**Hand-over after the customer visit: robot vacuum mop with a self-emptying dock**

The customer supplies own-label appliances to a large retail chain and renegotiates the price every year. They want a household robot that vacuums and mops in one pass, finds its way by day or night, and is emptied by its dock. Buyers are families with pets. It is a mid-priced product: cost matters in every piece, but returns cost them more. Bought units should be common types with a second source.

Volume: 50,000 sets a year.

**Robot**
- At most 110 mm high and 360 mm across the body, to pass under furniture.
- 14.4 V, as their spare packs are, and 40 W. 1.5 hours of cleaning per charge; recharged overnight, within 8 hours.
- At least 4 kPa of suction.
- At least 350 ml of dust and 200 ml of water.
- Crosses 15 mm door thresholds, and never drives down a stair.
- Sweeps to within 25 mm of a room's corner.

**Dock**
- At most 280 mm wide, 200 mm deep and 300 mm high, without its cord.
- 230 V, for unearthed European sockets. 16 kPa of suction.
- Takes at least 2 litres of dust before anyone has to deal with it, and then nobody should touch or breathe it.

Together they weigh at most 6 kg, for the parcel.

European safety rules for household appliances apply. Children will put fingers into everything. The chain has no workshop: the user must clear hair from the brush without tools, and change the battery with an ordinary screwdriver.

Our side: a general appliance maker with its own assembly lines, and suppliers for sheet metal, castings, turned parts, plastics, rubber, springs, textiles, circuit boards, motors and packaging.

## Design

**What the brief asks of the machine**

I plan for 2.7 kg of robot and 2.5 kg of dock. About 8 to 9.7 N then stands on each drive wheel, and the rest on a front caster, the floating brush and the mop. The hard cases are a 15 mm threshold, a full water tank over the tail, and 16 kPa on every wall of the dock's dust chamber.

**1. A round body, with the drive axle through its centre**

A square nose reaches corners better. But a 321 mm square has its corners 227 mm from the centre, so it needs a 454 mm circle to turn. The round body turns in its own width. Two side brushes make up for the corners. Each hub is 100 mm from the corner and the tuft reaches 83 mm, which leaves 17 mm.

**2. A turning laser scanner on the deck**

A camera would save height but is blind at night. The deck is at 78.5 mm and the turret ends at 97 mm, so the 110 mm limit allows the scanner.

**3. Container at the rear, battery at the front**

The container slides out backward and holds both dust and water.
- Water: about 57 cm² x 45 mm = 250 ml.
- Dust: about 117 cm² x 45 mm = 525 ml. Filter, clean-air chamber and wells leave some 400 ml.

The pack lies ahead of the axle as a counterweight. Two acetal skids, 1.5 mm above the floor, catch the tail when the tank is full and the mop is off.

**4. Wheels on trailing arms**

A vertical slide would carry the motor up and down and collect grit. Here the motor lies on the arm's pivot, so its leads only twist. Three gear stages fill the arm and set its length: (0.5 + 0.6 + 0.8) x 58 / 2 = 55 mm. A swing of 28° drops the wheel 26 mm.

The spring pulls about 13 N on a 27 mm horn, which gives 13 x 27 / 55 = 6.4 N at the wheel. That is less than the weight there, so on an easy floor the arm rests on its upper stop and the ride height stays fixed. A hard pull presses the wheel down from there.

The arm is glass-filled nylon. Acetal and nylon gears alternate, and the two middle ones turn on steel pins. The outer wheel bush carries about 15 N on 10 x 9 mm, or 0.17 MPa, so plain bushes suffice.

**5. Torque, axis by axis**

| Axis | Needed | Available before losses |
|---|---|---|
| Drive wheel, 85 rpm | 0.27 N m on a 15 mm step (9.7 N x 28 mm); 0.4 peak | 6 W through 56:1: 0.67 N m |
| Main brush, 1,200 rpm | 0.05 N m; 0.15 peak, briefly and above the motor's rating | 12 W through 6:1: 0.095 N m |
| Side brush, 198 rpm | 0.025 N m | 2 W through 25:1: 0.096 N m |

**6. A main brush that floats**

A fixed roller would lose the floor on uneven boards. The brush frame hangs on pivots 42 mm ahead of the roller and floats 2.6 mm down and 4 mm up. Soft bellows join it to a fixed duct plate, so the container's seal doesn't move. The user unclips the guard, and roller and bearing cap come out together.

**7. Suction in the robot**

A 52 mm impeller at 30,000 rpm runs at 82 m/s. 1.2 x 82² = 8 kPa, of which I count on 60 %, or nearly 5 kPa. Three bars across the inlet keep fingers off the impeller when the container is out.

**8. Mopping by pump**

A wick drips while the robot stands still; a pump stops. It gives 20 ml a minute, so it runs about a seventh of the time to make 250 ml last 90 minutes. Channels fork twice to four drip holes at equal distance.

**9. The dock sucks the dust into a bag**

A bagless bin is cheaper to run, but its owner meets the dust. The fan stands upright under the bag, and a riser in front brings the dust up. The dock's mouth is 53 mm wide, which leaves the container's flap 7 mm to each side for poor parking.

At 16 kPa the lid bears 310 cm² x 16 kPa = 500 N. Lid and liner are therefore welded along their ribs into one plate. Two lips under the liner enter the chamber and prop its long walls. A switch at the bag's card keeps the fan off without a bag.

**10. Electrics**

Four 18650 cells give 14.4 V x 3.2 Ah = 46 Wh. The motors' peaks add up to 7 A, so the battery connector and fuse are 10 A types. The dock charges at 0.6 A through two sprung plungers with 4 mm of travel.

Looms plug into the main board from above. Those to the top shell have loops long enough to tip it up. The mains cord has a grommet and a screwed clamp, and the dock's outer housings are flame-retardant ABS.

Bought units: brushed motors of sizes 370, 385 and 500, blower, scanner, pump, pack, dock fan, microswitches and sensors. Tapping screws come in only four sizes.

**Making**

- Shells, frames, gears: injection moulded, which 50,000 sets a year pay for. Most walls are about 2 mm with 0.6° of draft. Slides form grilles and side windows. Guard and mop carrier have windows under their hooks, so they need no slides.
- Chassis and battery door: flame-retardant PC-ABS, as they enclose the cells.
- Tyres: TPE moulded round the hubs. Side brushes: TPU moulded round bristle tufts.
- Container, riser and dock lid: ultrasonically welded, with energy directors moulded on.
- Fan mounts: pressed EPDM. Gaskets: die-cut foam.
- Charging strips: stamped brass. Plungers and caster stem: cold headed.
- Roller core: sawn from extruded tube.

**Assembly and service**

1. Fit caster, skids and sensors to the chassis.
2. Add wheel modules, side gearboxes and hoods, then hook the wheel springs from above through slots in the hoods.
3. Add brush module, blower, pump, bumper and main board.
4. Tip the finished top shell on its rear edge, plug in its leads, lower it and drive eight screws from below.
5. Fit battery, door, container and mop.
6. Dock: riser, fascia, supply, fan and cord go on the base; then housings, chamber, bag and lid.

The battery door has two screws. Container, mop, roller and bag come out by hand.

**Check against the brief**

| Target | Verdict |
|---|---|
| Robot 110 high, 360 across | met: 97 and 321 mm; the larger pack makes it 97 + 6 = 103 mm high |
| Dock 280 x 200 x 300 | met: 240 x 180 x 268.5 mm, with the contacts out |
| 6 kg together | met: 5.2 kg planned, 5.3 kg with the larger pack |
| Dust 350 ml, water 200 ml | met: about 400 and 250 ml |
| Dock 2 litres | to be tested: the bag is sold as 3 litres, but has room for only 219 cm² x 104 mm, about 2.2 litres inside its walls, and its corners may not fill |
| 1.5 h per charge | missed at 40 W: 46 / 40 = 69 minutes. It needs an average of 31 W, so reduced suction; to be tested. For the full 40 W the pack must hold 40 x 1.5 = 60 Wh, or 4.2 Ah: four 21700 cells of 5 Ah, which add some 0.1 kg and, at 3 mm more per cell, make the bay 6 mm higher and deeper, and 5 mm longer. Main board, deck and turret must rise with it; whether the depth can be won between caster and brush is still to be drawn |
| 40 W | to be tested, and tight: the shafts at rated load take 28 W and the electronics some more, so motors and gears must average over 28 / 40 = 70 %, which small brushed ones seldom reach. If the total runs over, the blower must be slowed as far as 4 kPa allows, or get a better motor |
| Charged in 8 h | met: 3.2 / 0.6 = 5.3 h, plus the taper; 5 Ah will need 0.8 A, for 6.3 h plus the taper |
| 4 kPa and 16 kPa | to be tested with filters fitted, and with a container full of pet hair: if that sticks in the 35 x 15 mm port, the port must grow |
| 15 mm threshold | to be tested. Torque suffices, but a standing start needs a friction of 28 / 19 = 1.5; it relies on a run-up and the tread's blocks. The belly is only 10 mm up, so the nose must first slide up on its ramp. A run-up at 0.3 m/s is worth only 0.3² / (2 x 9.81) = 4.6 mm of height, so the tread must hook the edge. Its grooves run across the whole tyre, so that a straight edge can drop in, and are 3 mm deep, which leaves 5 - 3 = 2 mm of rubber under them; whether that is deep enough, trials on a sill must show; if not, a smaller hub must make room for deeper ones |
| Stairs | to be tested: the front sensors lead the trailing caster by 27 mm, or 0.09 s at 0.3 m/s, and by only 15 mm just after reversing, when it still points forward. None looks rearward, so the controller lets the robot reverse only over floor it has just crossed, and drives it up to the dock nose first before it turns and backs in. After reversing it holds the robot to 0.1 m/s until the caster trails again, so that 15 mm give 0.15 s |
| Corner within 25 mm | met: 17 mm |
| No contact with dust | missed: the bag holds the dust, but the 32 mm hole in its card has no shutter when it is lifted out. It must become a bag whose card closes itself on the way out, and the card's rails may need more room for it. Nor is clean exhaust shown: behind the nonwoven bag there is only foam, so the bag's filter grade must be fixed, or a pleated filter take the exhaust foam's place |
| Tools | met: hands for the brush, one screwdriver for the battery |
| Finds its way at night | to be tested; the scanner brings its own light |
| 14.4 V; 230 V, unearthed | met: four cells in series; a class II fan motor and a two-pin plug. Whether the customer's spare packs fit the bay and its blades is open; I must ask for their drawing |
| Second sources | to be tested: the brushed motors are common sizes, but blower and scanner still need a second maker |
| Safety rules, children's fingers | to be tested to EN 60335-1 and EN 60335-2-2. The blower's bars leave gaps of at most 5.5 mm, but the main brush lies open underneath, so the drop switches must stop it as soon as the robot is lifted. The supply board must isolate the dock's bare 19 V contacts from the mains |
| Cost, few returns | not costed: prices for moulds and bought units are still to be had. No life is shown either; motors, gears and bellows need endurance runs before release |

Weak spots still open: only two short lips beside the motor end of the case halves keep dirt out of the wheel gears; a lip must run all round, and the axle needs a seal. The bellows must stay very soft, or the brush frame no longer floats by its weight; their stiffness is to be measured against it. The chamber's long walls will bow inward under suction, by an amount still to be worked out and measured; if it is too much, they need taller ribs.

The model below still has the small pack, the open bag and the poorly sealed wheel gears, and I have yet to get the limits on reversing and the slow start after it programmed. All four hold up the release.

design.py (build123d, millimetres) builds the pieces and their assembly, and ends with product, the parts list, where each made piece names the folder of its shop programs. Its other words: bodies: what moves as one, the first standing still; joins: how the copies of a body hold; joints: a tree, each at 0 in the pose drawn; stops: copies that meet at the end of a range; couples: gears, screws, belts and cables; followers: pushed along until they touch; rolls: how it runs on the floor; springs: their two ends; cables: drawn only; order: each copy with the way it comes from, and how far; show: about six seconds of the product at work; along: threaded on before the wire is fixed; bends: pressed aside as the other moves; limbs: a latch, tab or flap that bends as part of its piece; yearly: how many are made in a year; spec: the ratings, loads, sizes and flows of such a product; drives: what moves each axis. Part 1 of 5:

FILE: design.py
import math
from collections import namedtuple
from functools import cache

from build123d import *

# The robot stands over the origin and faces -y, so its left is +x. Azimuths run from its nose toward +x.

# ---- mouldings
WALL, DRAFT = 2.0, 0.6
LEAN = math.tan(math.radians(DRAFT))
BIG, SMALL = 2.9, 2.2  # thread-forming pan heads
PILOT, CLEAR, BOSS = {BIG: 2.3, SMALL: 1.7}, {BIG: 3.3, SMALL: 2.6}, {BIG: 6.0, SMALL: 4.8}
PC_PILOT = {BIG: 2.5, SMALL: 1.9}  # polycarbonate and its blends crack on a tighter pilot
EAR = 1.6  # leaves each screw two diameters of thread
PIN, GRIP, PLAY, LEAD_IN = 2.0, 0.08, 0.2, 0.4  # gear pins, interference of press fits in plastic, running clearance, chamfers
GEAR_PLAY = 0.15  # of journals and pins whose play would open a fine mesh

# ---- body
BODY_R, BAND_R, HEIGHT = 158.5, 160.5, 97
BELLY, FLOOR, RIM = 10, 12.7, 24.8  # underside, top of the floor, top of the chassis dish
DECK, DECK_R, SHOULDER_Y = 78.5, 139, 14.5
PANEL_W, PANEL_FRONT, PANEL_REAR, PANEL_T = 149, -127, 114, 1.2
CEILING = DECK - PANEL_T - WALL
PANEL_GATE = (0, 22)  # under the panel
TURRET, TURRET_R, TURRET_POST, TURRET_SLOT = (0, -27.5), 34.5, 4.4, (80, 93.5)
BUTTON_X, BUTTON_Y, BUTTON_D, BUTTON_ARM = 12.3, -103, 17.3, 19
BUMPER_FOOT, BUMPER_CREST, BUMPER_END, BUMPER_TRAVEL, STRIP_T = 27.5, 80.5, 9.5, 4, 2.5
WINDOW_AZ, WINDOW_W, WINDOW_H, WINDOW_Z, WINDOW_BEZEL = (0, 62.5, -62.5), 79, 19.5, 54.7, (1.5, 0.9)  # the bezel's width and depth
INSERT_AZ, INSERT_W, INSERT_H, GRILLE_AZ, GRILLE_Z = 102.2, 13.5, 26, 114.8, 47.6
GRILLE_ROWS, GRILLE_PITCH, GRILLE_SLOT = 7, (7.6, 4.3), (5.5, 2.6)  # seen along x
CONTACT_AZ, CONTACT_Z, CONTACT_R = 163.5, 68, 157.4
CONTACT_W, CONTACT_H, CONTACT_T = 20, 6, 0.38
CONTACT_BEND, CONTACT_DEPTH, CONTACT_TAB = 0.4, 1.9, 3  # inner radius; how far behind the face the tabs are folded, and their length
REAR_EYE_AZ, REAR_EYE_Z, REAR_EYE = 171, 69.5, (10, 5.6)  # the two windows that the robot finds its dock through
SKID, SKID_Z, SKID_TONGUE = (105.5, 106), 1.5, (2.2, 12, 5)  # rear skids: they keep the tail up when the mop is off and the tank is full

# ---- drive wheels
WHEEL_D, WHEEL_W, WHEEL_X, HUB_D = 68, 16, 110, 58  # WHEEL_X is the inner face
AXLE_Z = WHEEL_D / 2
PINION, GEAR, SHIFT = 12, 46, 0.35
MODULES = (0.5, 0.6, 0.8)
GEAR_U = [sum(m * (PINION + GEAR) / 2 for m in MODULES[:k]) for k in (1, 2, 3)]  # from the motor along the arm
ARM_L, ARM_X, ARM_W, ARM_SPLIT, ARM_DROP = GEAR_U[2], 88, 21, 17, 28
ARM_SCREWS, HORN, HORN_D, SPRING_X, ANCHOR_Y = (-9, 78.5), 27, 6.2, 94.8, 28
RING_D, TRUNNION_D, JOURNAL_D, HOOD_Z = 29, 8, 10, 68
HOOD_SCREWS = ((76, -72.5), (135, -22), (124, 43.5))
Motor = namedtuple("Motor", "d length shaft boss pitch thread")
WHEEL_MOTOR, SIDE_MOTOR, BRUSH_MOTOR = Motor(24.4, 31, 2, 6.2, 17, 2), Motor(32, 19.5, 2, 6.2, 17, 2), Motor(27.7, 37.8, 2.3, 10, 16, 2.5)  # cans 370, 500 and 385
MOTOR_FLAT = 0.5
SWITCH = (12.8, 6.5, 5.8, 6.5)  # subminiature: length, depth, thickness, hole pitch
DROP_SWITCH, BUMP_SWITCH = (107, -35.4, 55.5), (141, -3.2, 28.5)  # each lever is pressed 2 mm

# ---- side brushes
SIDE_HUB, SIDE_Z, SIDE_HEADING = (88, -92), 21, 25
SIDE_TEETH, SIDE_MODULES, SIDE_CASE_R, SIDE_SPLIT = (60, 10, 50), (0.5, 0.6), 17.5, 11  # 25 to 1; the output stage has the coarser teeth
SIDE_U = (SIDE_MODULES[1] * sum(SIDE_TEETH[1:]) / 2, SIDE_MODULES[1] * sum(SIDE_TEETH[1:]) / 2 + SIDE_MODULES[0] * (PINION + SIDE_TEETH[0]) / 2)
SIDE_EARS = (-SIDE_CASE_R - 3.8, SIDE_U[1] + SIDE_CASE_R + 3.8)
SIDE_ARM, SIDE_ARM_Z, SIDE_SQUARE = 41, 7.2, 5
TUFTS = {"long": (48, (35, 0, SIDE_ARM_Z), 0, 13), "short": (19, (35, 3.6, SIDE_ARM_Z), 14, 25)}  # length, root, heading, fall; free, the tips hang 5 and 2 mm under the floor
TUFT_SOCKET, TUFT_TIP = 6.4, (5, 2.4)

# ---- main brush
ROLLER_Y, ROLLER_Z, CORE_D, ROLLER_X = -2, 19, 20, (-72, 60)
FIN_WIPE = 0.8  # the fins are drawn unbent; the frame's weight presses them onto the floor by so much, and then its runners carry it
TROUGH_R, TROUGH_X, TROUGH_Z = 20.5, (-84, 68), 6
BRUSH_PIVOT, BRUSH_EAR_X, PIVOT_CAP_T = (-44, 24), 28, 3.6
BRUSH_DROP, BRUSH_LIFT = 3.5, 5.5  # the roller floats from 2.6 mm under the wheels' plane to 4 mm above it
DUCT_X, DUCT_Y, DUCT_Z = (-17, 41), 14.5, (37, 49)
PLATE_Y, PLATE_RIM = (24.9, 26.5), (7, 7.5)  # the fixed plate between bellows and container; how far it stands round the duct
FOLD, FOLD_CREST, BELLOWS_WALL, BELLOWS_FLANGE = 3.5, 2.95, 1.15, (2.6, 0.8)  # the wall is measured across the duct; on the folds' slopes it is 0.6 thick
BRUSH_TEETH, BRUSH_MODULES, BRUSH_TILT, BRUSH_SPLIT = (60, 30, 36), (0.5, 0.6), 48, 11
BRUSH_U = (BRUSH_MODULES[1] * sum(BRUSH_TEETH[1:]) / 2, BRUSH_MODULES[1] * sum(BRUSH_TEETH[1:]) / 2 + BRUSH_MODULES[0] * (PINION + BRUSH_TEETH[0]) / 2)
BRUSH_BOSSES = ((-3, -15.3), (3, 15.3), (BRUSH_U[1] + 10.5, 0))
GUARD_HOOKS, GUARD_CATCH, GUARD_FACE, GUARD_SKIDS, GUARD_RUNNERS = (-55, 58), 18, TROUGH_R + 3.95, (-70, -12, 46), (-78, 64)
ROLLER_SQUARE, ROLLER_GRIP, CAP_X = 5.4, 4.3, ROLLER_X[0] - 7.8  # the drive square and its depth in the gear; the bearing cap's back

# ---- on the chassis
CASTER, CASTER_TRAIL, CASTER_D, CASTER_WELL, CASTER_TOP, STEM_D = (0, -113), 6, 20, 36, 27, 4
BATTERY, BATTERY_Y, DOOR_SCREW = (74, 37.5, 37.5), -71, (45.5, -62)  # four 18650 cells, two by two
BLADES, BLADE_PITCH, BLADE_HOLE = (32.5, -75), 4, 1.8  # under the main board; they enter the pack's end block, 1.2 mm beyond the 65 mm cells
BOARD_Z, BOARD_T, BOARD_X, BOARD_Y, BOARD_SCREW = 58, 1.6, 84, (-127, -67), (20, -80)
BOARD_WING, BOARD_POST = (39, -47), (67, -74)  # the wings beside the lidar: inner and rear edge; the post under each
FRONT_WELLS, REAR_WELLS = ((28, -103), (48, -80)), ((138.5, 27), (92, 116))
SHELL_FOOT = BOARD_Z + BOARD_T
KEY_BOARD_Z, LIDAR_Z, LIDAR_EAR_R, LIDAR_MOTOR_X = 68.6, 64, 43, -52
CLIFF_AZ, CLIFF_R, CLIFF_Z = (11.5, -11.5, 65, -65), 137, 24
EYE_AZ, EYE_R, EYE_Z = (0, 56, -56), 139, 46
BUMPER_PEG, BUMPER_SPRING = (146, -26, -22), (48, -143, -128, 30.2)
BLOWER, BLOWER_D, BLOWER_EARS = (84, 73, 44), 60, ((110, 94, 30), (100, 107.5, 30))
PAD_T, PAD_FITTED, SPACER_FLANGE = 1.5, 1.25, 0.6  # each ear of the blower lies between two rubber pads
PUMP, SPEAKER, OUTLET, MOP_HOOKS = (-93, 80.5, 16), (-113, 57, 24), (-96.5, 50), ((88, 48.2), (88, 95))
DRIP_PITCH, DRIP_D, CHANNEL = 60, 1, (3.4, 1.3, 4.5)  # the mop's four drip holes; width, wall and height of the channels to them
TAPE, TAPE_Y = (150, 10, 1.2), (48.5, 104)  # hook and loop strips under the mop carrier; the two halves are drawn as one

SOCKET_H = 6  # all are plugged from above
SOCKET_ROW, PITCHES = -71.5, {"PicoBlade": 1.25, "ZH": 1.5, "PH": 2, "XH": 2.5, "VH": 7.92}
SOCKETS = {  # place, series, poles and turn; sockets that take the same plug have the same pinout
    "main brush": ((18.5, SOCKET_ROW), "XH", 2, 0), "charging": ((-25, SOCKET_ROW), "XH", 3, 0), "blower": ((76, -52), "XH", 4, 0), "speaker": ((-80, -63), "PicoBlade", 2, 90),
    "pump": ((-76, -52), "PH", 3, 0), "buttons": ((80, -65), "PH", 4, 90), "lidar": ((-8, SOCKET_ROW), "PH", 5, 0), "middle eye": ((20, -122), "ZH", 3, 0), "side receiver": ((80, -84.5), "ZH", 3, 90),
}
PAIRED_SOCKETS = {
    "wheel": ((50, -51.5), "PH", 6, 0), "brush": ((71, -85), "PH", 2, 90), "drop": ((63, -51), "ZH", 2, 0), "bumper": ((80, -75), "ZH", 2, 90),
    "front cliff": ((30, -121), "ZH", 3, 0), "side cliff": ((71, -97), "ZH", 3, 90), "eye": ((79, -94), "ZH", 3, 90), "receiver": ((70, -60), "ZH", 3, 0),
}
SOCKETS |= {f"{hand} {name}": ((side * x, y), *plug) for name, ((x, y), *plug) in PAIRED_SOCKETS.items() for side, hand in ((1, "left"), (-1, "right"))}
KEY_SOCKET = (0, -81.5)

# ---- container
BAY_X, BAY_Y, BAY_Z = 80, 28, 63.5
BIN_Z, BIN_REAR, BIN_DIVIDER, BIN_NOTCH = (14.4, 61, 63), 156.6, -20.8, (-52, 60)
PORT, PORT_Z, MOUTH, MOUTH_Y = (35, 15), 32, (53, 24.4), BIN_REAR + 2.5  # the dock's mouth leaves the flap 7 mm to each side: further off, a contact is open and the fan stays still
VALVE, FILLER = (-66, 21.5), (-54, 100)
INLET_Z, LATCH_Z, LATCH_Y, LATCH_X = (36.5, 48.5), 53, (122, 155.2), (11, 16.5)  # the latch: root and hooks' face; half widths of leaf and head
THUMB_Z, FINGER_WELL = 73.5, (16, 142, 154.2, 7)  # the shell's notch over the latch; the grip in the container's underside: half width, front, rear, depth
DIRECTOR, WELD_BEAD = (0.9, 0.5, 35), (1.1, 0.25)  # width, height and flank of an energy director as moulded; the groove that its melt fills
THROAT, THROAT_FOOT, THROAT_WALL, SEAL_GAP = (-14, 68.5, 44, 114), 55.2, 2.5, 2.1  # the opening that the lid plugs
LID_HINGE, LID_BARREL, LID_UNDER, LID_TAB, LID_OPEN = (36.5, 59), (-6, 58), 61.2, (36, 54), 94
FILTER, FILTER_X, FILTER_Y, FILTER_RIM = (66, 38, 13), 52.45, 79, 4

# ---- dock, about its own centre
DOCK_Y, DOCK_A, DOCK_B, DOCK_ARCS = 240, 120, 89.5, (1300, 1200, 45)  # half sizes at the floor; front, side and corner radii
DOCK_FOOT, DOCK_SEAM, DOCK_RIM, DOCK_TOP, DOCK_WALL = 1.5, 136, 260, 268.5, 2.8
FASCIA_Z, FASCIA_Y, RECESS_X, RECESS_Y, SILL = 114.5, -57, 104, -62, 11
TARGET_X, TARGET_Z, TARGET_Y = (36, 72), (74.5, 106.5), -69
VENT, VENT_ROWS, VENT_PITCH, VENT_SLOT = (10.5, 55.2), 14, (9.2, 4), (7.2, 2.8)
LIGHT, LIGHT_Z, TAB_W = (2.4, 9.5), 127, 39
DOCK_FLOOR, DOCK_POSTS, FASCIA_SCREW = 4, ((85, -34), (85, 58)), (62, 30, -53)
FAN, FAN_D, FAN_Z, CASING_Z = (22, 28), 96, (22, 128), 12
RISER_X, RISER_Y, RISER_TOP, BAG_Z, BAG_BORE = 19.5, (-50, -27), 244, 222, 32
CHAMBER_Z, LEDGE_Z = 139, 254
DOCK_HINGE, DOCK_LUG_Y, DOCK_OPEN = (-112, 262), 30, 100
LUG_W, LUG_R, EAR_W, EAR_HEEL, HINGE_PIN = 4.5, 2.9, 3.5, 4.2, 22  # each hinge has two lugs between three ears
LINER_RIBS, LINER_RIB_END, PEG_SEAM = (-60, 0, 60), (100, 78), 4.7  # the cross ribs; where the long ribs and the cross ribs end; the weld's ring round each peg
CHAMBER_MOUTH, LINER_LIP, LIP_GAP = 11.3, (140, 1.6, 5.5), 0.8  # the mouth's inset; length, thickness and depth of the two lips that enter it, and their play
CARD_GAP, CARD_REST, CARD_REST_X = 3, (1.4, 5), 13  # the room over the bag's card, into which the suction draws the lid; the two ribs that it stands on
BEACON_Y, BEACON_SCREW, SUPPLY_BOARD = -57, (54, 92), (-72, 12, 12)
PLUNGER_D, PLUNGER_STROKE = 5, 2
BEAM_PITCH, BAFFLE = 12, (40, 12, 6.8)  # the three infrared beacons, and their hood
BAG_SWITCH_Y, MOTOR_FILTER = -22.3, (43, 58, 4)
CLAMP_Y, CLAMP_Z, CLAMP_SCREW_X, CLAMP_GAP = 66, 11.5, 7, 4  # the clamp squeezes the 5 mm cord to the gap
SUPPLY_SOCKETS = {"mains": ((12, 29.5), "VH", 2, 0), "fan": ((29.5, 14), "VH", 2, 90), "beacon": ((-12, -31), "PH", 3, 0)}  # on the supply board
BEACON_SOCKET, BAG_SOCKET = (-30, 70), (-30, 112)

SIDES = (1, -1)
AXES = {"+x": (1, 0, 0), "-x": (-1, 0, 0), "+y": (0, 1, 0), "-y": (0, -1, 0), "+z": (0, 0, 1), "-z": (0, 0, -1)}
ALONG_X, ALONG_Y = Plane.YZ, Plane.XZ  # sketches (y, z) at x, and (x, z) at -y


# ================================================================ sketches
def outline(*corners):
    """A face through corners (x, y) or (x, y, radius)."""
    if sum(a[0] * b[1] - b[0] * a[1] for a, b in zip(corners, corners[1:] + corners[:1])) < 0:
        corners = corners[::-1]
    face = Face(Wire.make_polygon([c[:2] for c in corners]))
    for corner in corners:
        if len(corner) > 2 and corner[2]:
            face = face.fillet_2d(corner[2], [min(face.vertices(), key=lambda v: math.dist((v.X, v.Y), corner[:2]))])
    return face


def rect(x0, x1, y0, y1, r=0):
    return outline((x0, y0, r), (x1, y0, r), (x1, y1, r), (x0, y1, r))


def centred(w, h, r=0, at=(0, 0)):
    return rect(at[0] - w / 2, at[0] + w / 2, at[1] - h / 2, at[1] + h / 2, r)


def disc(d, at=(0, 0)):
    return Face(Wire.make_circle(d / 2, Plane((at[0], at[1], 0))))


def ring(outer, inner, at=(0, 0)):
    return Face(disc(outer, at).outer_wire(), [disc(inner, at).outer_wire()])


def frame(outer, inner):
    return Face(outer.outer_wire(), [inner.outer_wire()])


def hull(*circles):
    """The belt line round circles (x, y, r), given anticlockwise."""
    on = lambda c, a: (c[0] + c[2] * math.cos(a), c[1] + c[2] * math.sin(a))
    pairs = list(zip(circles, circles[1:] + circles[:1]))
    ways = [math.atan2(b[1] - a[1], b[0] - a[0]) - math.acos((a[2] - b[2]) / math.dist(a[:2], b[:2])) for a, b in pairs]
    edges = []
    for k, (a, b) in enumerate(pairs):
        wrap = (ways[k] - ways[k - 1]) % math.tau
        edges += [Edge.make_three_point_arc(*(on(a, ways[k - 1] + wrap * f) for f in (0, 0.5, 1))), Edge.make_line(on(a, ways[k]), on(b, ways[k]))]
    return Face(Wire(edges))


def slot(a, b, d):
    return hull((*a, d / 2), (*b, d / 2))


def hexagon(flats):
    return outline(*(polar(flats / math.sqrt(3), 60 * k) for k in range(6)))


def flatted(d):
    """A motor shaft's D section."""
    return (disc(d) & rect(-d, d / 2 - MOTOR_FLAT, -d, d)).face()


def teeth(module, count, shift, gap_on_x):
    """Involute spur teeth of 20 degrees, with the backlash of moulded gears."""
    pressure, pitch = math.radians(20), module * count / 2
    base, tip, root = pitch * math.cos(pressure), pitch + module * (0.92 + shift), pitch - module * (1.25 - shift)
    involute = lambda a: math.tan(a) - a
    half = lambda r: (math.pi / 2 + 2 * shift * math.tan(pressure) - 0.07) / count + involute(pressure) - involute(math.acos(min(base / r, 1)))
    low, edges = max(base, root), []
    flank = (low, low + 0.45 * (tip - low), tip)
    for k in range(count):
        at = lambda r, way, step=0: (r * math.cos(a := math.tau * (k + step + 0.5 * gap_on_x) / count + way * half(r)), r * math.sin(a))
        foot = lambda way: [Edge.make_line(at(root, way), at(low, way))] if low > root else []
        rising, falling = (Edge.make_three_point_arc(*(at(r, way) for r in flank)) for way in (-1, 1))
        edges += [*foot(-1), rising, Edge.make_line(at(tip, -1), at(tip, 1)), falling, *foot(1), Edge.make_line(at(root, 1), at(root, -1, 1))]
    return Face(Wire(edges))


def squircle(inset=0.0, z=0.0):
    """The dock's plan at height z, in eight arcs."""
    inset += LEAN * z
    front, side, corner = (r - inset for r in DOCK_ARCS)
    below, beside = Vector(0, DOCK_B - DOCK_ARCS[0]), Vector(DOCK_A - DOCK_ARCS[1], 0)
    way, span = (beside - below).normalized(), (beside - below).length
    along = ((front - corner) ** 2 - (side - corner) ** 2 + span**2) / (2 * span)
    centre = below + way * along + Vector(way.Y, -way.X) * math.sqrt((front - corner) ** 2 - along**2)
    p, q = (centre + (centre - c).normalized() * corner for c in (below, beside))
    arcs = [[(p.X, s * p.Y), (0, s * (DOCK_B - inset)), (-p.X, s * p.Y)] for s in SIDES]
    arcs += [[(s * q.X, q.Y), (s * (DOCK_A - inset), 0), (s * q.X, -q.Y)] for s in SIDES]
    arcs += [[(s * v.X, t * v.Y) for v in (p, centre + (p + q - centre * 2).normalized() * corner, q)] for s in SIDES for t in SIDES]
    return Face(Wire([Edge.make_three_point_arc(*arc) for arc in arcs]))


def staggered(rows, columns, pitch, size):
    """Vent slots; every other row, the lowest first, is one slot longer."""
    counts, reach = [columns - row % 2 for row in range(rows)], (size[0] - size[1]) / 2
    places = [((k - (n - 1) / 2) * pitch[0], (row - (rows - 1) / 2) * pitch[1]) for row, n in enumerate(counts) for k in range(n)]
    return [slot((x - reach, y), (x + reach, y), size[1]) for x, y in places]


# ================================================================ places
def polar(r, azimuth, about=(0, 0)):
    return (about[0] + r * math.sin(math.radians(azimuth)), about[1] - r * math.cos(math.radians(azimuth)))


def both(*points):
    return [(s * p[0], *p[1:]) for p in points for s in SIDES]


def facing(azimuth, r=0.0, z=0.0, about=(0, 0)):
    """An upright plane that looks outward at that azimuth."""
    return Plane((*polar(r, azimuth, about), z), x_dir=(*polar(1, azimuth + 90), 0), z_dir=(*polar(1, azimuth), 0))


def lying(azimuth, r=0.0, z=0.0, about=(0, 0)):
    """A level plane at that azimuth, its y pointing to the centre."""
    return Plane((*polar(r, azimuth, about), z), x_dir=(*polar(1, azimuth + 90), 0), z_dir=(0, 0, 1))


def swung(point, pivot, angle):
    """A point of a sketch, turned about a pivot."""
    v = Vector(point[0] - pivot[0], point[1] - pivot[1]).rotate(Axis.Z, angle)
    return (pivot[0] + v.X, pivot[1] + v.Y)


def arm_plane(side):
    return Plane((side * ARM_X, -ARM_L, AXLE_Z), x_dir=(0, 1, 0), z_dir=(side, 0, 0))


def side_plane(side):
    return Plane((side * SIDE_HUB[0], SIDE_HUB[1], SIDE_Z), x_dir=(*polar(1, -side * (90 - SIDE_HEADING)), 0), z_dir=(0, 0, 1))


def spot(plane, x=0.0, y=0.0, z=0.0):
    return tuple(plane.from_local_coords((x, y, z)))


BRUSH_PLANE = Plane((TROUGH_X[1], ROLLER_Y, ROLLER_Z), x_dir=(0, *polar(1, BRUSH_TILT - 90)[:1], -polar(1, BRUSH_TILT - 90)[1]), z_dir=(1, 0, 0))
GRILLE_PLANE = Plane((*polar(BODY_R - 1, GRILLE_AZ), GRILLE_Z), x_dir=(0, 1, 0), z_dir=(1, 0, 0))
LIDAR_EARS = [polar(LIDAR_EAR_R, azimuth, TURRET) for azimuth in (45, 135, 225, 315)]
KEY_POSTS = [*both((BUTTON_X, BUTTON_Y + BUTTON_ARM)), (0, BUTTON_Y - 10)]
CONTACT = polar(CONTACT_R + CONTACT_T, CONTACT_AZ)
REAR_PANE = BODY_R - 3.7  # the flat back of a rear window
HINGE_EARS = [s * (DOCK_LUG_Y + k * (LUG_W + EAR_W + 0.6)) for s in SIDES for k in (1, 0, -1)]
HINGE_LUGS = [s * (DOCK_LUG_Y + way * (LUG_W + EAR_W + 0.6) / 2) for s in SIDES for way in SIDES]


# ================================================================ features
def prism(sketch, start, end, draft=DRAFT, on=Plane.XY):
    """An extrusion from start to end along the plane's normal; draft narrows it toward the end."""
    base, way = on.offset(start), on.z_dir * (end - start)
    solid = Solid.extrude(base * sketch.face(), way)
    if not draft:
        return solid
    flanks = [f for f in solid.faces() if abs(f.normal_at().dot(on.z_dir)) < 0.5]
    return solid.draft(flanks, Plane(base.origin, z_dir=way), draft)


def sheared(sketch, on, way, back, out):
    """An extrusion along one of the axes, at a slant to its plane."""
    way = Vector(AXES[way])
    return Solid.extrude(Pos(way * -back) * (on * sketch), way * (back + out))


def turned(*profile, at=(0, 0)):
    """A profile of (r, z) or (r, z, radius), revolved about an upright axis."""
    section = Plane((*at, 0), x_dir=(0, 1, 0), z_dir=(1, 0, 0)) * outline(*profile)
    return Solid.revolve(section, 360, Axis((*at, 0), (0, 0, 1)))


def pad(sketches, start, end, draft=DRAFT, on=Plane.XY, mode=Mode.ADD):
    add([prism(s, start, end, draft, on) for s in (sketches if isinstance(sketches, list) else [sketches])], mode=mode)


def pocket(sketches, mouth, floor, draft=DRAFT, on=Plane.XY):
    pad(sketches, mouth, floor, draft, on, Mode.SUBTRACT)


def holes(places, d, start, end, on=Plane.XY):
    pocket([disc(d, p) for p in places], start, end, 0, on)


def lead_ins(places, d, mouth, way, size=LEAD_IN):
    """Chamfers on the mouths of upright bores, which run up (1) or down (-1) from there."""
    floor = mouth + way * (size + 0.2)
    remove(*(turned((0, mouth), (d / 2 + size, mouth), (d / 2 - 0.2, floor), (0, floor), at=p) for p in places))


def pegs(places, d, root, tip):
    """Upright pegs with a lead-in at the tip."""
    shoulder = tip + math.copysign(2 * LEAD_IN, root - tip)
    add([turned((0, root), (d / 2, root), (d / 2, shoulder), (d / 2 - LEAD_IN, tip), (0, tip), at=p) for p in places])


def bosses(places, root, top, screw, depth=None, pilots=PILOT):
    """Screw bosses, with pilot holes down to their root."""
    way = math.copysign(1, root - top)
    pad([disc(BOSS[screw] + 2 * LEAN * abs(top - root), p) for p in places], root, top)
    pocket([disc(pilots[screw], p) for p in places], top, top + way * depth if depth else root, 0.55)
    lead_ins(places, pilots[screw], top, way)


def remove(*solids):
    add(list(solids), mode=Mode.SUBTRACT)


def keep(solid):
    add(solid, mode=Mode.INTERSECT)


def handed(part, side, about=Plane.YZ):
    return part if side > 0 else part.mirror(about)


# ================================================================ robot: shell, turret and bumper
def deck_plan(inset):
    """Round at the front, full width behind the shoulders."""
    plan = (disc(2 * (DECK_R + 0.5 - inset)) + rect(-170, 170, SHOULDER_Y - 0.5 + inset, 170)).face()
    return plan.fillet_2d(4 + inset, [v for v in plan.vertices() if abs(v.X) < 150 and abs(v.Y - SHOULDER_Y) < 3])


def panel_plan(grow=0.0):
    return slot((0, PANEL_FRONT + PANEL_W / 2), (0, PANEL_REAR - PANEL_W / 2), PANEL_W + 2 * grow)


@cache
def shell_skin():
    """The deck is dished inside a raised, chamfered rim."""
    crown = turned((0, RIM), (BODY_R + 0.1, RIM), (BODY_R - 0.5, 74.5, 3), (154.8, DECK + 1.2, 1.5), (152.4, DECK + 1.2, 4), (147, DECK, 12), (0, DECK))
    skin = (crown & prism(deck_plan(0), RIM, HEIGHT)).solid()
    nose = turned((DECK_R + 2, DECK - 1.9), (DECK_R + 2, DECK + 1), (DECK_R - 2, DECK + 1), (DECK_R - 2, DECK), (DECK_R - 1.1, DECK - 0.25), (DECK_R - 0.4, DECK - 0.9))
    return (skin - (nose & prism(rect(-150, 150, -150, SHOULDER_Y - 5), 70, 90, 0))).solid()


def shell_openings():
    """What the side cores cut: grille, side and rear windows and the seats of the charging strips, each with its way out."""
    window = facing(INSERT_AZ, BODY_R - 0.3, GRILLE_Z)
    cuts = [("+X", [prism(s, 13, -18, 0, GRILLE_PLANE) for s in staggered(GRILLE_ROWS, 6, GRILLE_PITCH, GRILLE_SLOT)]), ("+X", [sheared(centred(INSERT_W, INSERT_H, 1), window, "+x", 4, 2)])]
    for side in SIDES:
        seat = facing(side * CONTACT_AZ, CONTACT_R, CONTACT_Z)
        slots = [sheared(centred(1.6, CONTACT_H + 0.1, at=(s * (CONTACT_W / 2 - 0.3), 0)), seat, "+y", 3, 0) for s in SIDES]
        cuts.append(("+Y", [sheared(centred(CONTACT_W + 3, CONTACT_H + 1), seat, "+y", 0, 2).fuse(*slots).solid()]))
        cuts.append(("+Y", [sheared(centred(*REAR_EYE, 1), facing(side * REAR_EYE_AZ, BODY_R, REAR_EYE_Z), "+y", 3.5, 1)]))
    return cuts


def shell_notches():
    """The bumper closes the front, and the container the rear; above it there is room for a thumb on the latch."""
    bay = prism(rect(-BAY_X - 0.5, BAY_X + 0.5, 100, 165), RIM, BAY_Z) + prism(rect(-LATCH_X[0], LATCH_X[0], 150, 164), BAY_Z, THUMB_Z, 3)
    return [prism(rect(-143.5, 143.5, -170, SHOULDER_Y + 4), RIM, DECK - 6.2), bay.solid()]


def make_top_shell():
    under = DECK - WALL
    stop = swung((DUCT_Y, DUCT_Z[1] + 3), BRUSH_PIVOT, BRUSH_LIFT)
    with BuildPart() as shell:
        add(shell_skin())
        room = turned((0, RIM), (BODY_R - 1.9, RIM), (BODY_R - 2.5, 74), (153.6, under), (0, under))
        remove((room & prism(deck_plan(WALL), RIM, HEIGHT)) - prism(panel_plan(WALL), under + 0.5, CEILING))
        remove(*shell_notches())
        pocket(panel_plan(0.2), DECK, DECK - PANEL_T, 0)
        holes([TURRET], 2 * TURRET_R + 2, DECK, CEILING)
        holes(both((BUTTON_X, BUTTON_Y)), BUTTON_D + 0.8, DECK, CEILING)
        holes([PANEL_GATE], 6, DECK, CEILING)  # room for the panel's gate stub
        bosses(both(*FRONT_WELLS), CEILING, SHELL_FOOT, BIG)
        bosses(both(*REAR_WELLS), under, SHELL_FOOT, BIG)
        bosses(LIDAR_EARS, CEILING, LIDAR_Z + 2 + EAR, BIG, 8)
        bosses(KEY_POSTS, CEILING, KEY_BOARD_Z + BOARD_T, SMALL, 5.8)
        guides = [rect(x - 0.7, x + 0.7, BAY_Y + 2, 140) for x in (-64, -26, 26, 64)]
        pad(guides, under + 0.1, BAY_Z)  # ribs over the container
        pad(rect(-26, 26, 138, 139.4), under, BAY_Z + 3)
        pad(rect(9.3, 10.7, stop[0] - 3.5, stop[0] + 1.5), CEILING, stop[1])  # stop of the brush frame
        pad([rect(x - 0.7, x + 0.7, PLATE_Y[0] - 3, PLATE_Y[1] + 1) for x in DUCT_X], CEILING, DUCT_Z[1] + PLATE_RIM[1] + 0.2)  # keep the duct plate in its grooves
        remove(*(cut for _, cuts in shell_openings() for cut in cuts))
    return shell.part


def make_centre_panel():
    with BuildPart() as panel:
        pad(panel_plan(), 0, PANEL_T, 0)
        holes([TURRET], 2 * TURRET_R + 2, 0, PANEL_T)
        fillet(panel.faces().sort_by(Axis.Z)[-1].inner_wires()[0].edges(), 0.8)
        holes(both((BUTTON_X, BUTTON_Y)), BUTTON_D + 0.5, 0, PANEL_T)
    return panel.part


def turret_windows():
    width, (low, high) = math.sqrt(2) * (TURRET_R - TURRET_POST / 2), TURRET_SLOT
    return [(plane, [prism(rect(-width / 2, width / 2, low, high, 2.5), TURRET_R + 1, 20, on=plane)]) for plane in map(facing, (0, 90, 180, 270))]


def turret_skin():
    return turned((0, LIDAR_Z + 2), (TURRET_R + 0.85, LIDAR_Z + 2), (TURRET_R + 0.7, TURRET_SLOT[0] - 0.6), (TURRET_R + 0.1, TURRET_SLOT[0] - 0.2), (TURRET_R - 0.08, HEIGHT - 1.2), (TURRET_R - 1.1, HEIGHT), (0, HEIGHT))


def belt_notch():
    return prism(rect(-40, -20, -19, 19), LIDAR_Z + 2, LIDAR_Z + 8)


def make_turret_guard():
    foot = LIDAR_Z + 2
    with BuildPart() as guard:
        add(turret_skin())
        pad([slot(polar(TURRET_R - 1, a), polar(LIDAR_EAR_R, a), 8) for a in (45, 135, 225, 315)], foot, foot + EAR, 0)
        pocket(disc(2 * TURRET_R - 3.6), foot, HEIGHT - WALL - 0.4)
        pocket(disc(2 * TURRET_R - 3), HEIGHT, HEIGHT - 0.38, 0)
        remove(belt_notch())
        holes([polar(LIDAR_EAR_R, a) for a in (45, 135, 225, 315)], CLEAR[BIG], foot, foot + EAR)
        remove(*(cuts[0] for _, cuts in turret_windows()))
    return guard.part


CAP_D, CAP_T = 2 * TURRET_R - 3.4, 0.38


def make_turret_cap():
    with BuildPart() as cap:
        pad(disc(CAP_D), 0, CAP_T, 0)
    return cap.part


def make_button():
    """A cap on a moulded hinge arm, whose eye stands on the button board."""
    arm, board = CEILING - 1.6, KEY_BOARD_Z + BOARD_T
    with BuildPart() as button:
        add(turned((0, arm), (BUTTON_D / 2, arm), (BUTTON_D / 2 - 0.06, DECK + 0.1, 0.4), (0, DECK + 0.1)))
        pad(rect(-2, 2, 7.5, BUTTON_ARM - 3), arm, arm + 1.1, 0)
        pad(disc(7.8, (0, BUTTON_ARM)), arm, CEILING, 0)
        pad(disc(7.8, (0, BUTTON_ARM)), arm, board)
        pocket(disc(BUTTON_D - 2.8), arm, DECK - 1.3)
        pad(disc(2.4), DECK - 1.3, board + 2.8)  # presses the tact switch
        holes([(0, BUTTON_ARM)], BOSS[SMALL] + 0.25, board, CEILING)
    return button.part


def bumper_wall(inset):
    """The cone of the bumper's face, or one further in."""
    return turned((0, 38), (BODY_R - inset, 38), (BODY_R - inset - 37 * LEAN, 75), (0, 75))


def bumper_windows(grow=0.0, reach=8):
    """Each opening with the way of its side core."""
    chord = math.sqrt(BODY_R**2 - WINDOW_W**2 / 4)
    return [(way.upper(), [sheared(centred(WINDOW_W + 0.4 + 2 * grow, WINDOW_H + 1 + 2 * grow, 6.4 + grow), facing(azimuth, chord, WINDOW_Z), way, 5, reach)]) for azimuth, way in zip(WINDOW_AZ, ("-y", "+x", "-x"))]


def bumper_skin():
    lip = DECK - 6.5
    return turned((0, BUMPER_FOOT), (BODY_R + 10.5 * LEAN, BUMPER_FOOT), (BODY_R - 37 * LEAN, 75, 1.5), (155.2, BUMPER_CREST, 0.8), (153.2, BUMPER_CREST, 0.8),
                  (146.2, 77, 1), (146, lip), (0, lip))


def bumper_room():
    inner, under = BODY_R - WALL, DECK - 6.5 - WALL
    return turned((0, BUMPER_FOOT), (inner + 10.5 * LEAN, BUMPER_FOOT), (inner - 36.5 * LEAN, 74.5), (154, 78.3), (153.4, 78.3), (148.2, 75.7), (148, under), (0, under))


def make_bumper():
    lip = DECK - 6.5
    with BuildPart() as bumper:
        add(bumper_skin())
        band = turned((150, BUMPER_FOOT), (BAND_R, BUMPER_FOOT), (BAND_R - 0.1, 34, 0.6), (BODY_R - 0.3, 37), (150, 37))
        add(band & prism(rect(-170, 170, -170, 1.5), BUMPER_FOOT, 40, 3))
        remove(bumper_room())
        holes([(0, 0)], 2 * (DECK_R - 4), lip - WALL, lip)  # this flange slides under the deck
        keep(prism(rect(-170, 170, -170, BUMPER_END), BUMPER_FOOT, HEIGHT))
        remove(*(cuts[0] for _, cuts in bumper_windows()))
        outside = max((face for face in bumper.faces() if face.inner_wires()), key=lambda face: face.bounding_box().size.X)
        chamfer([edge for wire in outside.inner_wires() for edge in wire.edges()], *WINDOW_BEZEL, reference=outside)
    return bumper.part


def make_bumper_window():
    front = facing(0, z=WINDOW_Z)
    with BuildPart() as window:
        add((bumper_wall(WALL) - bumper_wall(WALL + 1.2)) & prism(centred(WINDOW_W + 5, WINDOW_H + 5, 8), 145, 160, 0, front))
        add((bumper_wall(0.9) - bumper_wall(WALL + 0.5)) & prism(centred(WINDOW_W - 2.4, WINDOW_H + 0.1, 6.4), 145, 160, 0, front))
    return window.part


def make_bumper_strip():
    low, top = BUMPER_FOOT - STRIP_T, BUMPER_FOOT
    (x, seat, _, axis), (peg_x, peg_front, peg_rear) = BUMPER_SPRING, BUMPER_PEG
    with BuildPart() as strip:
        pad(ring(2 * BODY_R + 2.4, 297), low, top, 0)
        pad(ring(2 * (BODY_R - WALL) - 0.2, 2 * (BODY_R - WALL) - 3), top, top + 2.5, 0)  # locates the bumper for welding
        keep(prism(rect(-170, 170, -170, BUMPER_END), low, HEIGHT))
        for side in SIDES:  # guide slots, switch fingers and spring seats
            pad(rect(side * 141, side * 151, -36, -11, 1), low, top, 0)
            pocket(slot((side * peg_x, peg_rear - 0.2), (side * peg_x, peg_front - BUMPER_TRAVEL + 0.2), 4.6), low, top, 0)
            pad(centred(3.5, 2.4, 1, (side * 145.5, -12.2)), top, top + 6.5)
            pad(centred(9, 8, at=(side * x, seat + 2)), low, top, 0)
            pad(centred(9, 7, at=(side * x, seat + 1.5)) - centred(5.6, 7, at=(side * x, seat + 3.5)), top, axis + 3.5)
    return strip.part


def make_side_window():
    """The dark pane beside the grille; the docking receiver sits behind it."""
    plane = facing(INSERT_AZ, BODY_R - 0.3, GRILLE_Z)
    wall = lambda inset: turned((0, RIM), (BODY_R + 0.1 - inset, RIM), (BODY_R - 0.5 - inset, 74.5), (0, 74.5))
    with BuildPart() as pane:
        add(wall(0.05) & sheared(centred(INSERT_W - 0.3, INSERT_H - 0.3, 0.9), plane, "+x", 3, 2))
        add(wall(WALL) & sheared(centred(INSERT_W + 3, INSERT_H + 3, 1), plane, "+x", 3.5, 2))
    return pane.part


def make_rear_window():
    """A dark pane with a docking receiver behind it."""
    plane = facing(180, z=REAR_EYE_Z)
    wall = lambda inset: turned((0, RIM), (BODY_R + 0.1 - inset, RIM), (BODY_R - 0.5 - inset, 74.5), (0, 74.5))
    with BuildPart() as pane:
        add(wall(0.3) & prism(centred(REAR_EYE[0] - 1.1, REAR_EYE[1] - 0.3, 0.9), REAR_PANE, BODY_R, 0, plane))
        add(wall(WALL) & prism(centred(REAR_EYE[0] + 4, REAR_EYE[1] + 3, 1), REAR_PANE, BODY_R, 0, plane))
    return pane.part


def make_charging_strip():
    """Its legs pass through the shell, and are folded over behind it."""
    t, half, inner, outer = CONTACT_T, CONTACT_W / 2, CONTACT_BEND, CONTACT_BEND + CONTACT_T
    leg = [(half, t, outer), (half, -CONTACT_DEPTH, inner), (half + CONTACT_TAB, -CONTACT_DEPTH), (half + CONTACT_TAB, -CONTACT_DEPTH - t), (half - t, -CONTACT_DEPTH - t, outer), (half - t, 0, inner)]
    with BuildPart() as strip:
        pad(outline(*leg, *((-x, *rest) for x, *rest in leg[::-1])), -CONTACT_H / 2, CONTACT_H / 2, 0, ALONG_Y)
    return strip.part


# ================================================================ dock: what shows
def dock_body(inset, low, high):
    return prism(squircle(inset, low), low, high)


def dock_openings():
    vent, light = Plane((0, *VENT), x_dir=(0, 1, 0), z_dir=(1, 0, 0)), facing(0, z=LIGHT_Z)
    return [(vent, [prism(s, DOCK_A + 1, DOCK_A - 6, on=vent) for s in staggered(VENT_ROWS, 7, VENT_PITCH, VENT_SLOT)]),
            (light, [prism(centred(*LIGHT), DOCK_B + 1, DOCK_B - 5, 0, light)])]


def riser_plan(grow):
    return rect(-RISER_X - grow, RISER_X + grow, RISER_Y[0] - grow, RISER_Y[1] + grow, 1)


def switch_lead_plan():
    """Under the bag switch; it passes the plug of its lead."""
    return centred(14, 7, 2, (0, BAG_SWITCH_Y + 2))


def housing_notches():
    """For the fascia at the front, and the cord at the rear."""
    return [prism(rect(-125, 125, -95, FASCIA_Y + LEAN * FASCIA_Z), DOCK_FOOT, FASCIA_Z), prism(centred(8.4, 15, at=(CORD[0], 87.5)), DOCK_FOOT, 12.4)]


def make_lower_housing():
    under = DOCK_SEAM - DOCK_WALL
    with BuildPart() as housing:
        add(dock_body(0, DOCK_FOOT, DOCK_SEAM))
        chamfer(housing.faces().sort_by(Axis.Z)[-1].edges(), 0.4)
        pad(frame(squircle(DOCK_WALL + 0.2, DOCK_SEAM), squircle(DOCK_WALL + 1.7, DOCK_SEAM)), DOCK_SEAM, DOCK_SEAM + 3, 0)  # spigot
        remove(dock_body(DOCK_WALL, DOCK_FOOT, under))
        remove(*housing_notches())
        holes([FAN], 44, under, DOCK_SEAM)
        holes(both(*DOCK_POSTS), CLEAR[BIG], under, DOCK_SEAM)
        pocket([riser_plan(0.4), switch_lead_plan()], under, DOCK_SEAM, 0)
        remove(*(cut for _, cuts in dock_openings() for cut in cuts))
    return housing.part


def hinge_relief():
    """Height of the rim on the hinge side: the open lid lies against it."""
    return LEDGE_Z + 2.1


def make_upper_housing():
    x = DOCK_HINGE[0]
    with BuildPart() as housing:
        add(dock_body(0, DOCK_SEAM, DOCK_RIM))
        chamfer(housing.faces().sort_by(Axis.Z)[0].edges(), 0.3)
        remove(dock_body(DOCK_WALL, DOCK_SEAM, LEDGE_Z - WALL))
        pocket(squircle(8.5, LEDGE_Z), LEDGE_Z, LEDGE_Z - WALL, 0)  # the chamber hangs on this ledge
        pocket(squircle(WALL - 0.1, DOCK_RIM), DOCK_RIM, LEDGE_Z)
        pocket(rect(110, 125, -TAB_W / 2, TAB_W / 2), DOCK_RIM, DOCK_RIM - 1.6, 0)  # finger notch
        pocket(rect(-125, x + 1.5, -80, 80), DOCK_RIM, hinge_relief())
    return housing.part


def lid_notches():  # room for the hinges
    return [prism(rect(-125, DOCK_HINGE[0] - 1, y - HINGE_PIN / 2, y + HINGE_PIN / 2), DOCK_RIM + 0.4, DOCK_TOP - 3.4) for y in (-DOCK_LUG_Y, DOCK_LUG_Y)]


def lid_seam(width, height, draft=0):
    """A ridge along the liner's ribs, and round the pegs."""
    (end_x, end_y), low, half = LINER_RIB_END, DOCK_TOP - 3.4, width / 2
    along = [rect(DOCK_HINGE[0], end_x - 1, y - half, y + half) for y in HINGE_EARS[::3]]
    across = [rect(u - half, u + half, 1 - end_y, end_y - 1) for u in LINER_RIBS]
    first, *others = (prism(face, low, low + height, draft) for face in along + across + [disc(PEG_SEAM + width, p) for p in LID_PEGS])
    return (first + others - [prism(disc(PEG_SEAM - width, p), low, low + height, -draft) for p in LID_PEGS]).solid()


def make_dock_lid():
    low, dish = DOCK_RIM + 0.4, DOCK_TOP - 1.6
    with BuildPart() as lid:
        add(dock_body(0, low, DOCK_TOP))
        fillet(lid.faces().sort_by(Axis.Z)[-1].edges(), 2.2)
        pocket(squircle(3.2, DOCK_TOP), DOCK_TOP, dish, 80)
        remove(dock_body(1.8, low, DOCK_TOP - 3.4))
        pad(rect(DOCK_A - LEAN * DOCK_RIM - 1.9, DOCK_A - LEAN * DOCK_RIM + 0.4, 0.5 - TAB_W / 2, TAB_W / 2 - 0.5, 0.4), low + 1.2, low - 1, 0)  # finger tab
        remove(*lid_notches(), lid_seam(*WELD_BEAD))
        pegs(LID_PEGS, 3, DOCK_TOP - 3.4, DOCK_TOP - 6.4)  # locate the liner for welding
    return lid.part


LID_PEGS = [(x, s * HINGE_EARS[0]) for x in (-30, 90) for s in SIDES]

def recess(grow):
    """The fascia's hollow, with its concave back and the two square lidar targets; grown, it is the back of that wall."""
    mouth = -DOCK_B - 1
    opening = rect(-RECESS_X - grow, RECESS_X + grow, SILL - grow, FASCIA_Z - 2.2 + 2 * grow, 0)
    flanks = prism(opening, -mouth, -RECESS_Y - 5, 1, ALONG_Y)
    sill = prism(outline((mouth - 1, SILL - 0.5 - grow), (RECESS_Y + 5, SILL + 5 - grow), (RECESS_Y + 5, 0), (mouth - 1, 0)), -130, 130, 0, ALONG_X)
    back = prism(disc(2 * (900 + grow), (0, RECESS_Y - 900)), 0, 130, 0)
    bar = prism(rect(-TARGET_X[1] + grow + 0.3, TARGET_X[1] - grow - 0.3, TARGET_Z[0] + grow + 0.3, TARGET_Z[1] - grow - 0.3), -RECESS_Y - 5, -TARGET_Y - 3 - grow, 1, ALONG_Y)
    squares = [prism(rect(s * (TARGET_X[0] + grow), s * (TARGET_X[1] - grow), TARGET_Z[0] + grow, TARGET_Z[1] - grow), -RECESS_Y - 5, -TARGET_Y - grow, 1, ALONG_Y) for s in SIDES]
    return (flanks & back).cut(sill, bar, *squares)


def mouth_plan(grow):
    return centred(MOUTH[0] + 2 * grow, MOUTH[1] + 2 * grow, 3 + grow)


def fascia_room():
    return dock_body(WALL, 0, FASCIA_Z) - recess(WALL)


def make_fascia():
    sleeves, front = both((CONTACT[0], CONTACT_Z)), DOCK_Y - 161
    envelope = prism(rect(-130, 130, DOCK_FOOT, FASCIA_Z - 0.2), -FASCIA_Y + 0.2, DOCK_B + 1, on=ALONG_Y)
    with BuildPart() as fascia:
        add(dock_body(0, DOCK_FOOT, FASCIA_Z) & envelope)
        remove(recess(0), fascia_room())
        pad([disc(11.6, p) for p in sleeves], -RECESS_Y + 0.5, front, on=ALONG_Y)  # contact sleeves
        pocket([disc(8.6, p) for p in sleeves], -RECESS_Y - 3, front - 2, on=ALONG_Y)
        holes(sleeves, PLUNGER_D + 0.3, front - 2, front, ALONG_Y)
        pad(Pos(0, PORT_Z + 1.5) * mouth_plan(5.3), -RECESS_Y - 1, -RECESS_Y - WALL - 0.1, on=ALONG_Y)  # a flat land for the mouth seal
        pad(Pos(0, PORT_Z + 1.5) * mouth_plan(2.4), -RECESS_Y - 1, DOCK_Y - MOUTH_Y, on=ALONG_Y)  # the suction mouth, a rigid snout
        pocket(Pos(0, PORT_Z + 1.5) * mouth_plan(0.2), -RECESS_Y - 3, DOCK_Y - MOUTH_Y, on=ALONG_Y)
        pad([disc(6.2, p) for p in both(FASCIA_SCREW)], -RECESS_Y + 1, -FASCIA_SCREW[2], on=ALONG_Y)
        holes(both(FASCIA_SCREW), PC_PILOT[BIG], -FASCIA_SCREW[2], -RECESS_Y + 0.4, ALONG_Y)
        pad([disc(5.1, p) for p in both(BEACON_SCREW)], -TARGET_Y - 1, -BEACON_Y, on=ALONG_Y)
        holes(both(BEACON_SCREW), PC_PILOT[SMALL], -BEACON_Y, -TARGET_Y - WALL, ALONG_Y)
    return fascia.part


def make_status_light():
    """A light pipe from the beacon board's lamp to the front wall."""
    face = DOCK_B - LEAN * LIGHT_Z
    with BuildPart() as pipe:
        pad(centred(LIGHT[0] - PLAY, LIGHT[1] - PLAY, 0.4), face - DOCK_WALL - 0.1, face - 0.05, 0)
        pad(centred(LIGHT[0] + 3, LIGHT[1] + 1.6, 0.5), face - DOCK_WALL - 1.6, face - DOCK_WALL - 0.1, 0)
        pad(centred(3, 5, 0.5), face - DOCK_WALL - 1.6, -BEACON_Y + 2.5)
    return pipe.part


def dish(inset):
    """The pan: a long ramp under the bumper, a short one behind it."""
    low, top = BELLY + inset, RIM
    front = turned((0, low), (122 + inset / 2, low), (151.4 - 0.7 * inset, 22.5 + 0.45 * inset), (151.5 - 0.7 * inset, top), (0, top))
    rear = turned((0, low), (140 - inset / 3, low), (158 - 1.4 * inset, 21.5 + inset / 3), (158.1 - 1.4 * inset, top), (0, top))
    return front + (rear & prism(rect(-170, 170, SHOULDER_Y + inset, 170), RIM, 0))


def well_plan(side, grow=0.0):
    """Inside of a wheel well at axle height."""
    x0, x1, x2 = ARM_X - 0.4 - grow, ARM_X + ARM_W + 0.4 + grow, WHEEL_X + WHEEL_W + 2.5 + grow
    front, step, rear = -ARM_L - 16.3 - grow, -42 - grow, 36.4 + grow
    corners = ((x0, front, 1 + grow), (x1, front, 1 + grow), (x1, step, 3 - grow), (x2, step, 1 + grow), (x2, rear, 1 + grow), (x0, rear, 1 + grow))
    return outline(*((side * x, y, r) for x, y, r in corners))


def trunnion_seats(side):
    return [prism(disc(d + 0.3, (-ARM_L, AXLE_Z)), side * a, side * b, 0, ALONG_X) for d, a, b in ((RING_D, ARM_X - 4, ARM_X), (TRUNNION_D, ARM_X + ARM_W, ARM_X + ARM_W + 4))]


def battery_plan(grow):
    return centred(BATTERY[0] + 2 * grow, BATTERY[1] + 2 * grow, 1 + grow, (0, BATTERY_Y))


def door_plan(grow):
    return battery_plan(2.2 + grow) + slot(*both(DOOR_SCREW), 9 + 2 * grow)


def chassis_hollows():
    """What the mould forms from below: wheel wells, battery bay, caster well and the side brushes' recesses."""
    wells = [prism(well_plan(side), AXLE_Z, BELLY, -DRAFT) for side in SIDES]
    hubs = [prism(disc(30, p), BELLY, SIDE_Z - WALL, 2) for p in both(SIDE_HUB)]
    return [*wells, *hubs, prism(battery_plan(0.8), BELLY, FLOOR + BATTERY[2] + 0.2), prism(disc(CASTER_WELL, CASTER), BELLY, CASTER_TOP, 1)]


def post(place, top, screw):
    """A tall boss, cored from below."""
    return prism(disc(BOSS[screw] + 0.4 + 2 * LEAN * (top - BELLY), place), BELLY, top)


def chassis_posts():
    """Place, height and screw of each post."""
    posts = [(p, AXLE_Z, BIG) for p in both(*HOOD_SCREWS)]
    posts += [(spot(side_plane(side), u)[:2], SIDE_Z + SIDE_SPLIT - EAR, BIG) for side in SIDES for u in SIDE_EARS]
    posts += [(polar(CLIFF_R - 9, azimuth), CLIFF_Z, SMALL) for azimuth in CLIFF_AZ] + [(polar(EYE_R, azimuth), EYE_Z, SMALL) for azimuth in EYE_AZ]
    posts += [(p, BUMP_SWITCH[2], SMALL) for p in both((BUMP_SWITCH[0] - SWITCH[3] / 2, BUMP_SWITCH[1]))]
    posts += [(p, BRUSH_PIVOT[1], BIG) for p in both((CAP_SCREW_X, BRUSH_PIVOT[0]))] + [(p[:2], p[2] - PAD_FITTED, BIG) for p in BLOWER_EARS]
    posts += [(p, BOARD_Z, SMALL) for p in both(BOARD_POST)]
    return posts + [((PUMP[0] - 11, PUMP[1] + y), PUMP[2] + 8, SMALL) for y in (-8, 12)] + [(COUPLING_SCREW, VALVE[1] + 3, SMALL)]


FLOOR_RIBS = ((41, -44, 86.5, -44), (39, -54, 86.5, -54), (62, -34, 62, -128), (39, -71, 76, -71), (19, -110, 72, -110), (38, -91, 38, -138), (110, -64, 118, -72), (112, -80, 104, -86),
              (129.5, -8, 148, -8), (129.5, 14, 148, 14), (81, 108, 106, 108))
CAP_SCREW_X, COUPLING_SCREW = BRUSH_EAR_X + 13, (VALVE[0] + 8.5, BIN_NOTCH[1] - 12)
DOOR_SEAT, REST_Y, BRUSH_WELL = FLOOR + WALL, -33, (-31, 25.2)
DUCT_PLATE = (DUCT_X[0] - PLATE_RIM[0], DUCT_X[1] + PLATE_RIM[0], DUCT_Z[0] - PLATE_RIM[1], DUCT_Z[1] + PLATE_RIM[1])


def plate_posts(front, rear):
    return [rect(end - way * 2.4, end + way * 3.5, front, rear) for end, way in zip(DUCT_PLATE, SIDES)]
